We supply battery-system parts to installers who work on vehicles, boats and solar plant.
They need a panel-mounted holder for two bolt-down strip fuses, with a cover.

1. Volume: 30,000 a year. Fuses, lugs and mounting screws are supplied by others.
2. Each fuse is 69 x 19 x 11 mm, with 2 mm blades and M8 holes. Its terminals must be 50.8 ±0.3 mm apart and level within 0.2 mm.
3. The installer must be able to choose, with hand tools, between one input feeding both fuses and two separate circuits.
4. Up to 120 V DC, and 250 A continuous through each fuse. The holder itself may lose 10 W at most, fuses excluded.
5. Cables are 70 mm², carry up to 250 A each and leave at both ends, in line with the fuses. Lugs have 8.4 mm holes, palms up to 4.5 mm thick and barrels 16.5 mm outside, level with the palm's underside, under a 1 mm sleeve.
6. Terminals are tightened to 12 Nm and must survive 18 Nm once, at room temperature. They must stay tight through heat and vibration, and take a 300 N pull along a cable.
7. Between separate circuits, and from live metal to panel or screws: at least 5.5 mm through air and 6.3 mm along surfaces.
8. Fits within 140 x 85 x 50 mm, covered. Mounts on a flat metal panel with M6 screws driven from the front.
9. The cover keeps dropped tools off live metal and lets the fuses be seen. It goes on and off by hand, with the cables in place, at no more than 50 N.
10. Damp, salty air. Each loaded fuse gives off about 20 W. Insulating parts must meet UL 94 V-0.

The maker is a general electrical-hardware firm. It has presswork, machining, plastics moulding and assembly, and suppliers for castings, extrusions, headed parts, sheet metal, plating and standard fasteners.

# The design

## What the brief fixes

The fuse fixes 50.8 mm between terminals, and the lug fixes M8. Three cases size the rest:

- **Tightening.** At 12 Nm, an M8 thread pulls about 12 / (0.2 × 0.008) = 7,500 N. At 18 Nm it pulls 11,250 N.
- **Current.** One supply cable brings 250 A. If all of it goes to the farther fuse, the connection between the rows carries 250 A.
- **Cable pull.** 300 N acts along the barrel's axis, well above the base.

The fuses run hot, and plastic creeps when hot. So no clamping force may pass through plastic.

## Fitting two fuses into 140 x 85

| Choice | Taken | Alternative | Why it loses |
|---|---|---|---|
| Fuse layout | side by side, rows 36 apart | end to end | 2 × 69 = 138 mm of fuse leaves 2 mm for walls, cables and screws |
| Mounting ears | at the ends | on the long sides | they stand out 15.5 each; 76 + 31 = 107 mm, over 85 |
| Terminals | studs moulded in | bolts pushed in from below | their heads lie open to the metal panel and need a further insulator |
| Cover | lift-off, snapped | hinged on a long edge at rim height | when the far cable exit's outer foot is level with the sleeve's widest point, it has swung about 2.7 mm sideways, with 2.25 free |

The body is 94 x 76 mm, and 125 mm long over the ears. Washers 21 mm across leave 15 mm between rows and 29.8 mm along a fuse.

## A terminal that never squeezes plastic

Each stud has a 14 mm collar whose top stands 14.5 mm above the panel. The plastic round it stops at 14.2. The nut therefore clamps copper against steel, and creep in the base cannot slacken it.

The collar's flat is 13.6 mm across after its edge radius, and the copper's hole is 8.5. That leaves 88.5 mm², so 7,500 / 88.5 = 85 MPa. This asks for cold-worked copper, not annealed.

Under the collar is a buried hexagon, 16 across flats and 7 high, which passes the torque into the base. If pressure on each loaded half-flat rises evenly to the corner, its peak is 12,000 / (2 × 7 × 4.62²) = 40 MPa. At 18 Nm it is 60. Glass-filled nylon bears about 100 MPa cold, but only 60 to 70 warm.

The thread side is 22 mm long. Link 3.5, blade 2, palm 4.5, two flat washers 2, lock washer 2 and nut 6.8 add up to 20.8. The nut is filled, with 1.2 mm to spare, of which 0.7 is chamfer.

## One input or two circuits

A copper link bar joins the two studs at one end. Seat washers of the same 3.5 mm thickness go on the other two, so the fuses lie level. For separate circuits, all three come off and one flat washer from each stud goes under the fuse.

The lug lies directly on the fuse blade, and the blade on the link. Steel stays out of the current path, so the studs can be stainless.

The link is 21 x 3.5 = 73.5 mm², which gives 250 / 73.5 = 3.4 A/mm². I aim for 3.5 or less; a 3 mm bar would run at 4.0. Beside a hole 44 mm² is left, but there the current is already passing into the blade.

## Getting a sleeved lug out under the cover

On a linked terminal the sleeve's top is at 18 + 2 + 16.5 + 1 = 37.5 mm above the panel. The exit's crown is at 38.0. Each exit is a U, 23 mm wide and open at the rim, so the cover lifts straight off over connected cables.

The cover's rim sits in a groove 9.5 mm above the panel. Four barbs reach 1 mm under catches in the groove, and the long walls, 2.3 mm thick, are the spring. As these walls bend inward, they carry the exits' outer walls with them, so the outer notches in the base are 0.8 mm wider, on the inward side. The notches are symmetrical, so the cover fits either way round.

An open exit would let a finger in to a live stud, so a guard stands in each one, moulded on the base's end wall. It is 19 mm wide, 2.2 thick and reaches 35.5 above the panel. That leaves 2.5 mm under the crown and nearly 2 at each side, where the exit's outer wall needs about 1 to bend inward. The installer breaks off a guard with pliers only where a cable leaves. The lowest sleeve passes 4.5 mm above the end wall, so a stub of up to 4 mm does no harm.

## Materials and processes at 30,000 a year

| Piece | No. | Material | Process | What it asks of the shape |
|---|---|---|---|---|
| Base | 1 | PA6-GF30 V0 | injection moulded round the studs | cored underside, draft, openings below the catches so that no slide is needed |
| Cover | 1 | PC V0, clear | injection moulded, polished tool | draft, exits open to the rim, barb ledges in the parting plane |
| Stud | 4 | stainless steel 304, cold worked | cold headed, trimmed, thread rolled | no undercuts, radii at the steps |
| Link bar | 1 | copper ETP, tinned | pierced and blanked | holes well in from the edges |
| Seat washer | 2 | copper ETP, tinned | cold headed and pierced | plain ring |
| Flat washer, 21 x 1 | 8 | stainless steel 304 | bought | – |
| Spring lock washer, M8 | 4 | stainless spring steel 301 | bought | – |
| Nut, ISO 4032 M8 | 4 | stainless steel 304 | bought | – |

ASA would be easier to mould, but it softens beside a hot fuse. Glass-filled nylon keeps its grip on the hexagons better.

The base's shrinkage pulls on the studs. At 0.5 % the pitch would fall to 50.55 mm, so the steel pockets that hold the studs are spaced to allow for it and the first shots are gauged.

## Putting it together

1. Load four studs into the mould and mould the base.
2. Gauge the stud pitch.
3. Place the link bar and seat washers.
4. Add two flat washers and a lock washer to each stud, then run the nuts down by hand.
5. Test continuity and insulation.
6. Press the cover on.

## Check against the brief

1. **Volume:** met; the tooled processes suit 30,000 a year.
2. **Fuse fit:** pitch is 50.8 and both seats are 3.5 thick as drawn. Pitch after shrinkage and level are to be tested by gauge.
3. **Either circuit:** met, with a spanner or socket.
4. **Electrical load:** I allow 5 W for the holder, an estimate resting on contact resistance. Loss and temperature rise are to be tested at 250 A a fuse.
5. **Cables:** they fit once the exit's guard is broken off, with only 0.5 mm over the sleeve; to be tested with the largest lugs. A larger lug will not fit. One supply cable gives 250 A in all; full load on both fuses takes a supply cable on each linked stud.
6. **Terminals:**
   - 12 and 18 Nm: 40 and 60 MPa on the nylon, to be tested. Overtightening a warm holder is the weak case.
   - Cable pull: the axis is 19.7 mm above the middle of the buried steel. Over 14 x 11.2 mm the peak is 300/157 + 6 × 300 × 19.7/(14 × 11.2²) = 22 MPa; to be tested.
   - Heat and vibration: the all-metal clamp and lock washers are meant for these; to be tested.
7. **Insulation distances:** met, against 5.5 mm through air and 6.3 along surfaces. The two rows' washers are 15 mm apart, and a bare barrel passes about 9 mm from an M6 cap head, or 8 with a washer under it; the surface paths are no shorter. Bare metal starts 14.2 mm above the panel. Under each stud head lie 3 mm of solid plastic.
8. **Size and mounting:** met, at 125 x 76 x 43.5 mm within 140 x 85 x 50, with four M6 slots. These allow 1.4 mm of shift lengthwise with a cap head, but only 0.5 crosswise.
9. **Cover:** clear, and lifts off over the cables. Its roof and hoods stop tools that fall from the front. But under a connected sleeve each exit stays 4.5 to 7 mm open, and on an upright panel a thin screwdriver can drop in there to live metal; a filler for this gap must be added before release. I estimate 40 N to press on and a 17 N squeeze to free it, with only about 0.25 mm of barb travel to spare; to be tested. With one supply cable the other linked stud lies live behind an unused exit, at up to 120 V; the guard left standing there keeps fingers out. A push of 30 N at its top puts 30 × 23.5 / 14.7 = 48 MPa on its foot, before the sharp corner there raises it; the push, warm, and a clean break with pliers are to be tested. A broken guard cannot go back: if a cable is later taken away for good, its exit lets a finger in again, and the holder must be replaced. That hazard is unsolved: a plug for a used exit is needed, and isn't in the model yet.
10. **Environment:** V-0 grades are specified, but their UL listings have still to be checked for the thinnest walls, 1.8 mm in the cover and about 1.1 in the base, outside the openings below its catches. Salt air and heat from two loaded fuses are to be tested.

design.py (build123d, millimetres) builds the pieces and their assembly, and ends with product, the parts list, where each made piece names the folder of its shop programs. Its other words: bodies: what moves as one, the first standing still; joins: how the copies of a body hold; joints: a tree, each at 0 in the pose drawn; after: joints that move first; holds_by: the pair that keeps a setting, or hand, or load; loose: taken away before the rest moves; stops: copies that meet at the end of a range; order: each copy with the way it comes from, and how far; show: about six seconds of the product at work; stands: false if it is held, hung or bolted down; mounted: what a wall, door or bench holds; comes_out: pulls right out; yearly: how many are made in a year; spec: the ratings, loads, sizes and flows of such a product; turn: leaves its place by turning; tools: tool points with their payload.

FILE: design.py
"""Dual bolt-down fuse holder with link bar and snap-on cover."""
from math import radians, tan

from build123d import *


DRAFT, FINE_DRAFT, TAB_DRAFT = 1, 0.5, 10
PLAY = 0.3

# Terminals: strip holder 50.8, with studs M8 x 1.25 (ISO 261) for M8 lugs
FUSE_PITCH, ROW_PITCH = 50.8, 36
THREAD_D, THREAD_PITCH = 8, 1.25
STUD_L, STUD_CHAMFER, STUD_R = 22, 0.7, 0.2
SHOULDER_Z = 14.5
COLLAR_D, COLLAR_H = 14, 4.5  # the nut clamps against this, not against plastic
HEAD_AF, HEAD_H = 16, 7  # buried hexagon, against turning and pulling out: 40 MPa on its flanks at 12 Nm
HEAD_ANGLE = 30  # a flat faces the trough

# Base
BODY_L, BODY_W, BODY_H, BODY_R = 94, 76, 12, 0.8
EDGE_R = 0.3
EAR_X, EAR_D = 53.5, 18
EAR_Y = (BODY_W - EAR_D) / 2
EAR_H, EAR_ROOT_H, EAR_SWEEP, EAR_R = 6.3, 11, 14, 1.5
SCREW_SLOT_L, SCREW_SLOT_W = 10, 7  # M6, ISO 273 coarse; an ISO 4762 head can shift 1.4 each way, a 12 washer stays central
RECESS_D, RECESS_Z = 12.8, 3
GROOVE_L, GROOVE_W, GROOVE_R, GROOVE_Z = 85.2, 72.6, 3, 9.5
DECK_L, DECK_W, DECK_Z = 80.4, 62.6, 12.5
LIP_T, LIP_Z = 1.3, 13.2
LIP_GAP_X, LIP_GAP_W = 36, 3
JOG_X, JOG_DEPTH, JOG_ANGLE = 13, 1.3, 40  # the lip steps in behind each catch, and stays so to the corner
TROUGH_L, TROUGH_FLOOR_L, TROUGH_Z, DIVIDER_W = 35, 17, 5.5, 12
SEAT_D, SEAT_Z = 17, SHOULDER_Z - PLAY
CATCH_L, CATCH_DEPTH = 18, 0.8
WALL, RIB_T, BOSS_T, CORE_R = 2.5, 1.6, 3, 0.7  # cored underside
GUARD_X, GUARD_T, GUARD_W, GUARD_Z, GUARD_R = 44.7, 2.2, 19, 35.5, 8  # keeps fingers out of an unused exit; broken off for a cable

# Cover
COVER_L, COVER_W, COVER_H, COVER_T = GROOVE_L - 2 * PLAY, 70.6, 34, 1.8  # 43.5 over all when fitted
SIDE_T = 2.3  # long walls and roof, which are the spring of the snap
COVER_R, ROOF_R, HOOD_R = 3, 2.4, 0.5
HOOD_W, HOOD_ARCH_Z, HOOD_SPAN = 26.6, 17.5, 96
BEAD_L, BEAD_H = 2, 0.7
NOTCH_PITCH, NOTCH_W = HOOD_W - COVER_T + BEAD_H, COVER_T + BEAD_H + 2 * PLAY
HOOD_SWING = 0.8  # added room for the hoods' outer walls, which swing inward as the barbs pass their catches
RELIEF_X, RELIEF_L, RELIEF_H = 35, 7, 0.4
TAB_PITCH, TAB_L, TAB_H, TAB_TIP = 46, 9, 2.6, 1.9
BARB, BARB_LAND = 1.2, 0.5  # reaches 1 under its catch; a squeeze of about 17 N on the long walls frees it
COVER_Y, COVER_LIFT = 125, 35

# Link and seat washers: one thickness, so that the fuses lie level.
# For two separate circuits all three come off, and one flat washer of each stud goes under the fuse instead.
LINK_L, LINK_W, LINK_R, LINK_HOLE = 57, 21, 3, 8.5
LINK_T = 3.5
SEAT_WASHER_D = 16

# Bought parts
WASHER_D, WASHER_HOLE, WASHER_T = 21, 8.4, 1  # BS 4320 form D
LOCK_D, LOCK_HOLE, LOCK_T, LOCK_SPLIT = 12.7, 8.1, 2, 0.4  # DIN 7980
NUT_AF, NUT_H, NUT_SINK = 13, 6.8, 0.35  # ISO 4032
NUT_ANGLES = (20, 20, 40, 40)

STUDS = [(i * FUSE_PITCH / 2, j * ROW_PITCH / 2) for i in (-1, 1) for j in (-1, 1)]
STUD_PLACES = [Location((x, y, SHOULDER_Z), (0, 0, HEAD_ANGLE)) for x, y in STUDS]
WASHER_Z = SHOULDER_Z + LINK_T
LOCK_Z = WASHER_Z + 2 * WASHER_T
NUT_Z = LOCK_Z + LOCK_T
NUT_OFF = 360 * (SHOULDER_Z + STUD_L - NUT_Z) / THREAD_PITCH  # degrees until a nut leaves its stud


def jogged(length, width, pitch, jog_length, depth, radius=0):
    """A rectangle whose long sides each step in twice."""
    with BuildSketch(mode=Mode.PRIVATE) as plan:
        Rectangle(length, width)
        if radius:
            fillet(plan.vertices(), radius)
        with Locations((-pitch / 2, -width / 2), (pitch / 2, -width / 2)):
            jogs = Trapezoid(jog_length, depth, JOG_ANGLE, align=(Align.CENTER, Align.MIN), mode=Mode.SUBTRACT)
        mirror(jogs, Plane.XZ, mode=Mode.SUBTRACT)
    return plan.sketch


def ears():
    """Four mounting ears whose tops sweep up to the body."""
    root, tip = BODY_L / 2 - 1, EAR_X + EAR_D / 2
    with BuildPart(mode=Mode.PRIVATE) as ear:
        with BuildSketch(), Locations((0, EAR_Y)):
            SlotOverall(2 * tip, EAR_D)
        extrude(amount=BODY_H, taper=DRAFT)
        with BuildSketch(Plane.XZ):
            with BuildLine():
                Polyline((root, EAR_ROOT_H), (root, 0), (tip + 1, 0), (tip + 1, EAR_H), (root + EAR_SWEEP, EAR_H))
                TangentArc((root + EAR_SWEEP, EAR_H), (root, EAR_ROOT_H), tangent=(-1, 0))
            make_face()
        extrude(amount=BODY_W, both=True, mode=Mode.INTERSECT)
        fillet([e for e in ear.edges() if e.center().Z > EAR_H - 1 and e.center().X > root + 1], EAR_R)
        with BuildSketch(Plane.XY.offset(RECESS_Z)), Locations((EAR_X, EAR_Y)):
            Circle(RECESS_D / 2)
        extrude(amount=BODY_H, taper=-DRAFT, mode=Mode.SUBTRACT)
        fillet(ear.edges(Select.NEW), EDGE_R)
        with BuildSketch(Plane.XY.offset(RECESS_Z)), Locations((EAR_X, EAR_Y)):
            SlotOverall(SCREW_SLOT_L, SCREW_SLOT_W)
        extrude(amount=-RECESS_Z, taper=FINE_DRAFT, mode=Mode.SUBTRACT)
        mirror(about=Plane.XZ)
        mirror(about=Plane.YZ)
    return ear.part


def deck_plan(inset=0):
    """The deck's outline, outside or inside its lip."""
    return jogged(DECK_L - 2 * inset, DECK_W - 2 * inset, DECK_L, DECK_L - 2 * (JOG_X - inset), JOG_DEPTH)


def troughs(plan, top, skin=0):
    """The two hollows under the fuse bodies or, with a skin, their shells."""
    with BuildPart(mode=Mode.PRIVATE) as trough:
        with BuildSketch(Plane.XY.offset(top)):
            add(plan)
            Rectangle(BODY_L, DIVIDER_W - 2 * skin, mode=Mode.SUBTRACT)
        extrude(amount=-top, taper=DRAFT)
        mouth, floor = (TROUGH_L + skin) / 2, (TROUGH_FLOOR_L + skin) / 2
        with BuildSketch(Plane.XZ), Locations((0, -skin)):
            Polygon((-floor, TROUGH_Z), (floor, TROUGH_Z), (mouth, DECK_Z), (-mouth, DECK_Z), align=None)
        extrude(amount=BODY_W, both=True, mode=Mode.INTERSECT)
    return trough.part


def catch_windows():
    """Openings under the four catches, which take the cover's barbs"""
    inner, outer = DECK_W / 2, COVER_W / 2 + BARB + PLAY
    with BuildPart(mode=Mode.PRIVATE) as windows:
        with BuildSketch(), GridLocations(TAB_PITCH, inner + outer, 2, 2):
            Rectangle(TAB_L + 4 * PLAY, outer - inner)
        extrude(amount=GROOVE_Z + PLAY, taper=FINE_DRAFT)
    return windows.part


def coring():
    """The hollow of the underside, round trough shells, stud bosses and ribs"""
    ceiling = DECK_Z - WALL
    with BuildSketch(mode=Mode.PRIVATE) as shell_plan:
        Rectangle(DECK_L, DECK_W + LIP_T)
    with BuildPart(mode=Mode.PRIVATE) as room:
        with BuildSketch():
            RectangleRounded(BODY_L - 2 * WALL, BODY_W - 2 * WALL, WALL / 2)
        extrude(amount=GROOVE_Z - WALL, taper=DRAFT)
        fillet(room.edges().group_by(Axis.Z)[-1], CORE_R)
        with BuildSketch():
            RectangleRounded(DECK_L - 2 * WALL, DECK_W - 2 * (JOG_DEPTH + WALL), WALL / 2)
        extrude(amount=ceiling, taper=DRAFT)
        fillet(room.edges().group_by(Axis.Z)[-1], CORE_R)
        add(troughs(shell_plan.sketch, ceiling, WALL), mode=Mode.SUBTRACT)
        with BuildSketch(Plane.XY.offset(ceiling)), Locations(STUDS):
            RegularPolygon(HEAD_AF / 2, 6, major_radius=False, rotation=HEAD_ANGLE)
            offset(amount=BOSS_T)
        extrude(amount=-ceiling, taper=FINE_DRAFT, mode=Mode.SUBTRACT)
        with BuildSketch(Plane.XY.offset(ceiling)), GridLocations(1, ROW_PITCH, 1, 2):
            Rectangle(BODY_L, RIB_T)
        extrude(amount=-ceiling, taper=FINE_DRAFT, mode=Mode.SUBTRACT)
        with BuildSketch(Plane.XY.offset(ceiling)):
            Rectangle(RIB_T, BODY_W)
            with GridLocations(FUSE_PITCH, 1, 2, 1):
                Rectangle(RIB_T, ROW_PITCH)
        extrude(amount=-ceiling, taper=FINE_DRAFT, mode=Mode.SUBTRACT)
        add(catch_windows())
    return room.part


def base_form():
    """The base as the mould forms it, without the room that the studs take."""
    with BuildPart(mode=Mode.PRIVATE) as base:
        with BuildSketch():
            RectangleRounded(BODY_L, BODY_W, BODY_R)
        extrude(amount=BODY_H, taper=DRAFT)
        add(ears())
        # Groove for the cover's rim, with four catches standing into it
        with BuildSketch(Plane.XY.offset(BODY_H)):
            add(jogged(GROOVE_L, GROOVE_W, TAB_PITCH, CATCH_L, CATCH_DEPTH, GROOVE_R))
        extrude(amount=GROOVE_Z - BODY_H, taper=DRAFT, mode=Mode.SUBTRACT)
        with BuildSketch(Plane.XY.offset(BODY_H)):
            with GridLocations(1, ROW_PITCH - NOTCH_PITCH, 1, 2):
                Rectangle(BODY_L + 2 * WALL, NOTCH_W)
            with GridLocations(1, ROW_PITCH + NOTCH_PITCH - HOOD_SWING, 1, 2):
                Rectangle(BODY_L + 2 * WALL, NOTCH_W + HOOD_SWING)
        extrude(amount=GROOVE_Z - BODY_H, taper=DRAFT, mode=Mode.SUBTRACT)
        fillet(base.edges().group_by(Axis.Z)[-1], EDGE_R)
        # Deck, lip with a gap near each corner, and troughs
        with BuildSketch(Plane.XY.offset(GROOVE_Z)):
            add(deck_plan())
        extrude(amount=LIP_Z - GROOVE_Z, taper=DRAFT)
        with BuildSketch(Plane.XY.offset(LIP_Z)):
            add(deck_plan(LIP_T))
        extrude(amount=DECK_Z - LIP_Z, taper=DRAFT, mode=Mode.SUBTRACT)
        with BuildSketch(Plane.XY.offset(LIP_Z)), GridLocations(2 * LIP_GAP_X, 1, 2, 1):
            Rectangle(LIP_GAP_W, DECK_W)
        extrude(amount=DECK_Z - LIP_Z, taper=DRAFT, mode=Mode.SUBTRACT)
        add(troughs(deck_plan(LIP_T), LIP_Z), mode=Mode.SUBTRACT)
        fillet(base.edges().group_by(Axis.Z)[-1], EDGE_R)
        # Raised seats round the studs
        with BuildSketch(Plane.XY.offset(GROOVE_Z)), Locations(STUDS):
            Circle(SEAT_D / 2)
        extrude(amount=SEAT_Z - GROOVE_Z, taper=DRAFT)
        fillet(base.edges().group_by(Axis.Z)[-1], EDGE_R)
        # A break-off guard in each cable exit, sharp at its foot so that it snaps there
        with BuildSketch(Plane.XY.offset(GROOVE_Z)), GridLocations(2 * GUARD_X, ROW_PITCH, 2, 2):
            Rectangle(GUARD_T, GUARD_W)
        extrude(amount=GUARD_Z - GROOVE_Z, taper=FINE_DRAFT)
        fillet(base.edges().group_by(Axis.Z)[-1].filter_by(Axis.X), GUARD_R)
        add(coring(), mode=Mode.SUBTRACT)
    return base.part


def make_base():
    with BuildPart() as base:
        add(base_form())
        with Locations(STUD_PLACES):
            add(make_stud(), mode=Mode.SUBTRACT)
    return base.part


def arches(width):
    """Two U-shaped tunnels along the fuse rows, as long as the cover over its hoods."""
    foot, spring = width / 2, width / 2 - HOOD_ARCH_Z * tan(radians(DRAFT))
    with BuildPart(mode=Mode.PRIVATE) as tunnels:
        with BuildSketch(Plane.YZ.shift_origin((0, ROW_PITCH / 2, 0))):
            with BuildLine():
                sides = Polyline((-spring, HOOD_ARCH_Z), (-foot, 0), (foot, 0), (spring, HOOD_ARCH_Z))
                TangentArc(sides @ 1, sides @ 0, tangent=sides % 1)
            make_face()
        extrude(amount=HOOD_SPAN, both=True)
        mirror(about=Plane.XZ)
        with BuildSketch():
            Rectangle(HOOD_SPAN, BODY_W)
        extrude(amount=COVER_H, taper=DRAFT, mode=Mode.INTERSECT)
    return tunnels.part


def cover_form(inset=0, side_inset=0):
    """The cover's box with its four cable hoods, outside or inside its wall."""
    with BuildPart(mode=Mode.PRIVATE) as box:
        with BuildSketch():
            RectangleRounded(COVER_L - 2 * inset, COVER_W - 2 * side_inset, COVER_R - inset)
        extrude(amount=COVER_H - side_inset, taper=DRAFT)
        fillet(box.edges().group_by(Axis.Z)[-1], ROOF_R - inset)
        add(arches(HOOD_W - 2 * inset))
        fillet(box.edges(Select.NEW).filter_by(lambda e: e.center().Z > COVER_T), HOOD_R + inset)
    return box.part


def cover_hollow():
    """The room inside the cover, and a shallow relief in its rim near each corner."""
    with BuildPart(mode=Mode.PRIVATE) as room:
        add(cover_form(COVER_T, SIDE_T))
        with BuildSketch(), GridLocations(2 * RELIEF_X, 1, 2, 1):
            Rectangle(RELIEF_L, BODY_W)
        extrude(amount=RELIEF_H, taper=TAB_DRAFT)
    return room.part


def cover_tabs():
    """Four tabs under the long rims, each with a ramp and an outward barb."""
    inner, barb = COVER_W / 2 - SIDE_T, COVER_W / 2 + BARB
    lean = TAB_H * tan(radians(DRAFT))
    with BuildPart(mode=Mode.PRIVATE) as tabs:
        with BuildSketch(Plane.YZ):
            Polygon((inner, 0), (inner + lean, -TAB_H), (inner + TAB_TIP, -TAB_H), (barb - lean, -BARB_LAND), (barb, 0), align=None)
        extrude(amount=COVER_L / 2, both=True)
        mirror(about=Plane.XZ)
        with BuildSketch(), GridLocations(TAB_PITCH, 1, 2, 1):
            Rectangle(TAB_L, BODY_W)
        extrude(amount=-TAB_H, taper=TAB_DRAFT, mode=Mode.INTERSECT)
        fillet(tabs.edges().group_by(Axis.Z)[0].filter_by(Axis.Y), HOOD_R)
    return tabs.part


def make_cover():
    with BuildPart() as cover:
        # A bead round the mouth of each cable hood
        add(arches(HOOD_W + 2 * BEAD_H))
        fillet([e for e in cover.edges() if abs(e.center().X) > COVER_L / 2 and e.center().Z > COVER_T], HOOD_R)
        with BuildSketch():
            Rectangle(HOOD_SPAN - 2 * BEAD_L, BODY_W)
        extrude(amount=COVER_H, taper=-FINE_DRAFT, mode=Mode.SUBTRACT)
        add(cover_form())
        add(cover_hollow(), mode=Mode.SUBTRACT)
        add(cover_tabs())
    return cover.part


def make_stud():
    with BuildPart() as stud:
        with BuildSketch(Plane.XY.offset(-COLLAR_H)):
            RegularPolygon(HEAD_AF / 2, 6, major_radius=False)
        extrude(amount=-HEAD_H)
        with BuildSketch():
            Circle(COLLAR_D / 2)
        extrude(amount=-COLLAR_H)
        with BuildSketch():
            Circle(THREAD_D / 2)
        extrude(amount=STUD_L)
        fillet(stud.edges().filter_by(GeomType.CIRCLE).sort_by(Axis.Z)[:-1], STUD_R)
        chamfer(stud.edges().sort_by(Axis.Z)[-1], STUD_CHAMFER)
    return stud.part


def make_link_bar():
    with BuildPart() as link:
        with BuildSketch():
            RectangleRounded(LINK_W, LINK_L, LINK_R)
            with GridLocations(1, ROW_PITCH, 1, 2):
                Circle(LINK_HOLE / 2, mode=Mode.SUBTRACT)
        extrude(amount=LINK_T)
    return link.part


def ring(outside, hole, thickness):
    with BuildPart(mode=Mode.PRIVATE) as washer:
        with BuildSketch():
            Circle(outside / 2)
            Circle(hole / 2, mode=Mode.SUBTRACT)
        extrude(amount=thickness)
    return washer.part


def make_seat_washer():
    return ring(SEAT_WASHER_D, LINK_HOLE, LINK_T)


def make_flat_washer():
    return ring(WASHER_D, WASHER_HOLE, WASHER_T)


def make_lock_washer():
    with BuildPart() as washer:  # pressed flat; 4 high when free
        add(ring(LOCK_D, LOCK_HOLE, LOCK_T))
        with Locations(Location((0, LOCK_D / 2, LOCK_T / 2), (0, 30, 0))):
            Box(LOCK_SPLIT, LOCK_D / 2, 4 * LOCK_T, mode=Mode.SUBTRACT)
    return washer.part


def make_nut():
    rise = NUT_AF / 4 * tan(radians(30))
    with BuildPart() as nut:
        with BuildSketch():
            RegularPolygon(NUT_AF / 2, 6, major_radius=False)
        extrude(amount=NUT_H)
        with BuildSketch(Plane.XZ):  # bore and corner chamfers
            Polygon((THREAD_D / 2, 0), (NUT_AF / 2, 0), (0.75 * NUT_AF, rise), (0.75 * NUT_AF, NUT_H - rise),
                    (NUT_AF / 2, NUT_H), (THREAD_D / 2, NUT_H), align=None)
        revolve(axis=Axis.Z, mode=Mode.INTERSECT)
        chamfer(nut.faces().filter_by(GeomType.CYLINDER).edges().filter_by(GeomType.CIRCLE), NUT_SINK)
    return nut.part


if __name__ == "__main__":
    base, cover, stud, link_bar = make_base(), make_cover(), make_stud(), make_link_bar()
    seat_washer, flat_washer, lock_washer, nut = make_seat_washer(), make_flat_washer(), make_lock_washer(), make_nut()
    assembly = Compound(children=[
        Location((0, 0, 0)) * base,  # Base-1
        Location((0, COVER_Y, COVER_H), (180, 0, 0)) * cover,  # Cover-1
        *[place * stud for place in STUD_PLACES],  # Stud
        Location((FUSE_PITCH / 2, 0, SHOULDER_Z)) * link_bar,  # Link bar-1
        *[Location((x, y, SHOULDER_Z)) * seat_washer for x, y in STUDS[:2]],  # Seat washer
        *[Location((x, y, WASHER_Z + k * WASHER_T)) * flat_washer for k in range(2) for x, y in STUDS],  # Flat washer
        *[Location((x, y, LOCK_Z)) * lock_washer for x, y in STUDS],  # Lock washer
        *[Location((x, y, NUT_Z), (0, 0, a)) * nut for (x, y), a in zip(STUDS, NUT_ANGLES)],  # Nut
    ])

FOUR, UP = range(1, 5), [0, 0, 1]
product = {
    "name": "Dual bolt-down fuse holder",
    "yearly": 30000,
    "pieces": {
        "Base": {"folder": "base", "material": "PA6-GF30 V0", "finish": "black plastic"},
        "Cover": {"folder": "cover", "material": "PC V0", "finish": "#1660d0 clear"},
        "Stud": {"folder": "stud", "material": "stainless steel 304", "finish": "stainless steel"},  # cold worked, A2-70
        "Link bar": {"folder": "link_bar", "material": "copper ETP", "finish": "tin"},
        "Seat washer": {"folder": "seat_washer", "material": "copper ETP", "finish": "tin"},
        "Flat washer": {"bought": "flat washer M8, BS 4320 form D, A2, 8.4 x 21 x 1",
                        "material": "stainless steel 304", "finish": "stainless steel", "grams": 2.3},
        "Lock washer": {"bought": "spring lock washer M8, DIN 7980, square section, 8.1 x 12.7 x 2",
                        "material": "stainless spring steel 301", "finish": "stainless steel", "grams": 1},
        "Nut": {"bought": "ISO4032 M8", "material": "stainless steel 304", "finish": "stainless steel"},
    },
    "bodies": {"base": ["Base-1"], "cover": ["Cover-1"], **{f"nut {i}": [f"Nut-{i}"] for i in FOUR}},
    "joins": [["Base-1", f"Stud-{i}", "overmould"] for i in FOUR],
    "joints": [
        {"name": "cover", "type": "turn-slide", "on": "base", "moves": "cover", "loose": True,
         "at": [0, COVER_Y / 2, (COVER_H + GROOVE_Z) / 2], "axis": UP, "about": [1, 0, 0],
         "range": {"slide": [0, COVER_LIFT], "turn": [0, 180]}, "after": {"cover.slide": COVER_LIFT}},
        *[{"name": f"nut {i}", "type": "screw", "on": "base", "moves": f"nut {i}", "at": [x, y, NUT_Z], "axis": UP,
           "pitch": THREAD_PITCH, "range": [0, NUT_OFF], "comes_out": True, "holds_by": [f"Lock washer-{i}", f"Nut-{i}"]}
          for i, (x, y) in zip(FOUR, STUDS)],
    ],
    "stops": [{"joint": f"nut {i}", "at": 0, "between": [f"Nut-{i}", f"Lock washer-{i}"]} for i in FOUR],
    "order": [
        {"put": [f"Stud-{i}" for i in FOUR]},
        {"put": ["Base-1"], "from": [0, 0, -1], "travel": SHOULDER_Z},  # not slid on, but moulded round the studs
        *[{"put": copies, "from": UP, "travel": STUD_L + 1} for copies in (
            ["Link bar-1", "Seat washer-1", "Seat washer-2"],
            [f"Flat washer-{i}" for i in FOUR],
            [f"Flat washer-{i + 4}" for i in FOUR],
            [f"Lock washer-{i}" for i in FOUR],
            [f"Nut-{i}" for i in FOUR],
            ["Cover-1"])],
    ],
    "show": [
        {"move": {f"nut {i}": 1800 for i in FOUR}, "seconds": 1.2},
        {"move": {f"nut {i}": 0 for i in FOUR}, "seconds": 1.2},
        {"move": {"cover.slide": COVER_LIFT}, "seconds": 0.7},
        {"move": {"cover.turn": 180}, "seconds": 1.5},
        {"move": {"cover.slide": 0}, "seconds": 1.4},
    ],
    "stands": False,
    "mounted": ["Base-1"],
    "spec": {
        "volts": 120, "amps": 500, "ka": 2, "watts_lost": 5,  # DC; 250 A and a 70 mm2 cable on each stud; loss without fuses
        "size": [2 * EAR_X + EAR_D, None, None],
        # A fuse lifts off after its two nuts, washers and lugs (the rear one: nuts 2 and 4); the link stays under it
        "swap": {"pull": UP, "grip": "fuse body (not supplied)", "release": ["nut 1", "nut 3"], "live": False, "tools": True},
        "loads": [{"joint": "nut 1", "newton_metres": 12},
                  {"on": "Stud-1", "newtons": 300, "way": [-1, 0, 0], "at": [*STUDS[0], LOCK_Z]}],  # a tug on the cable
        "mates": [["Stud-1", "strip holder 50.8"], ["Stud-2", "strip holder 50.8"], *[[f"Stud-{i}", "stud M8"] for i in FOUR]],
    },
}
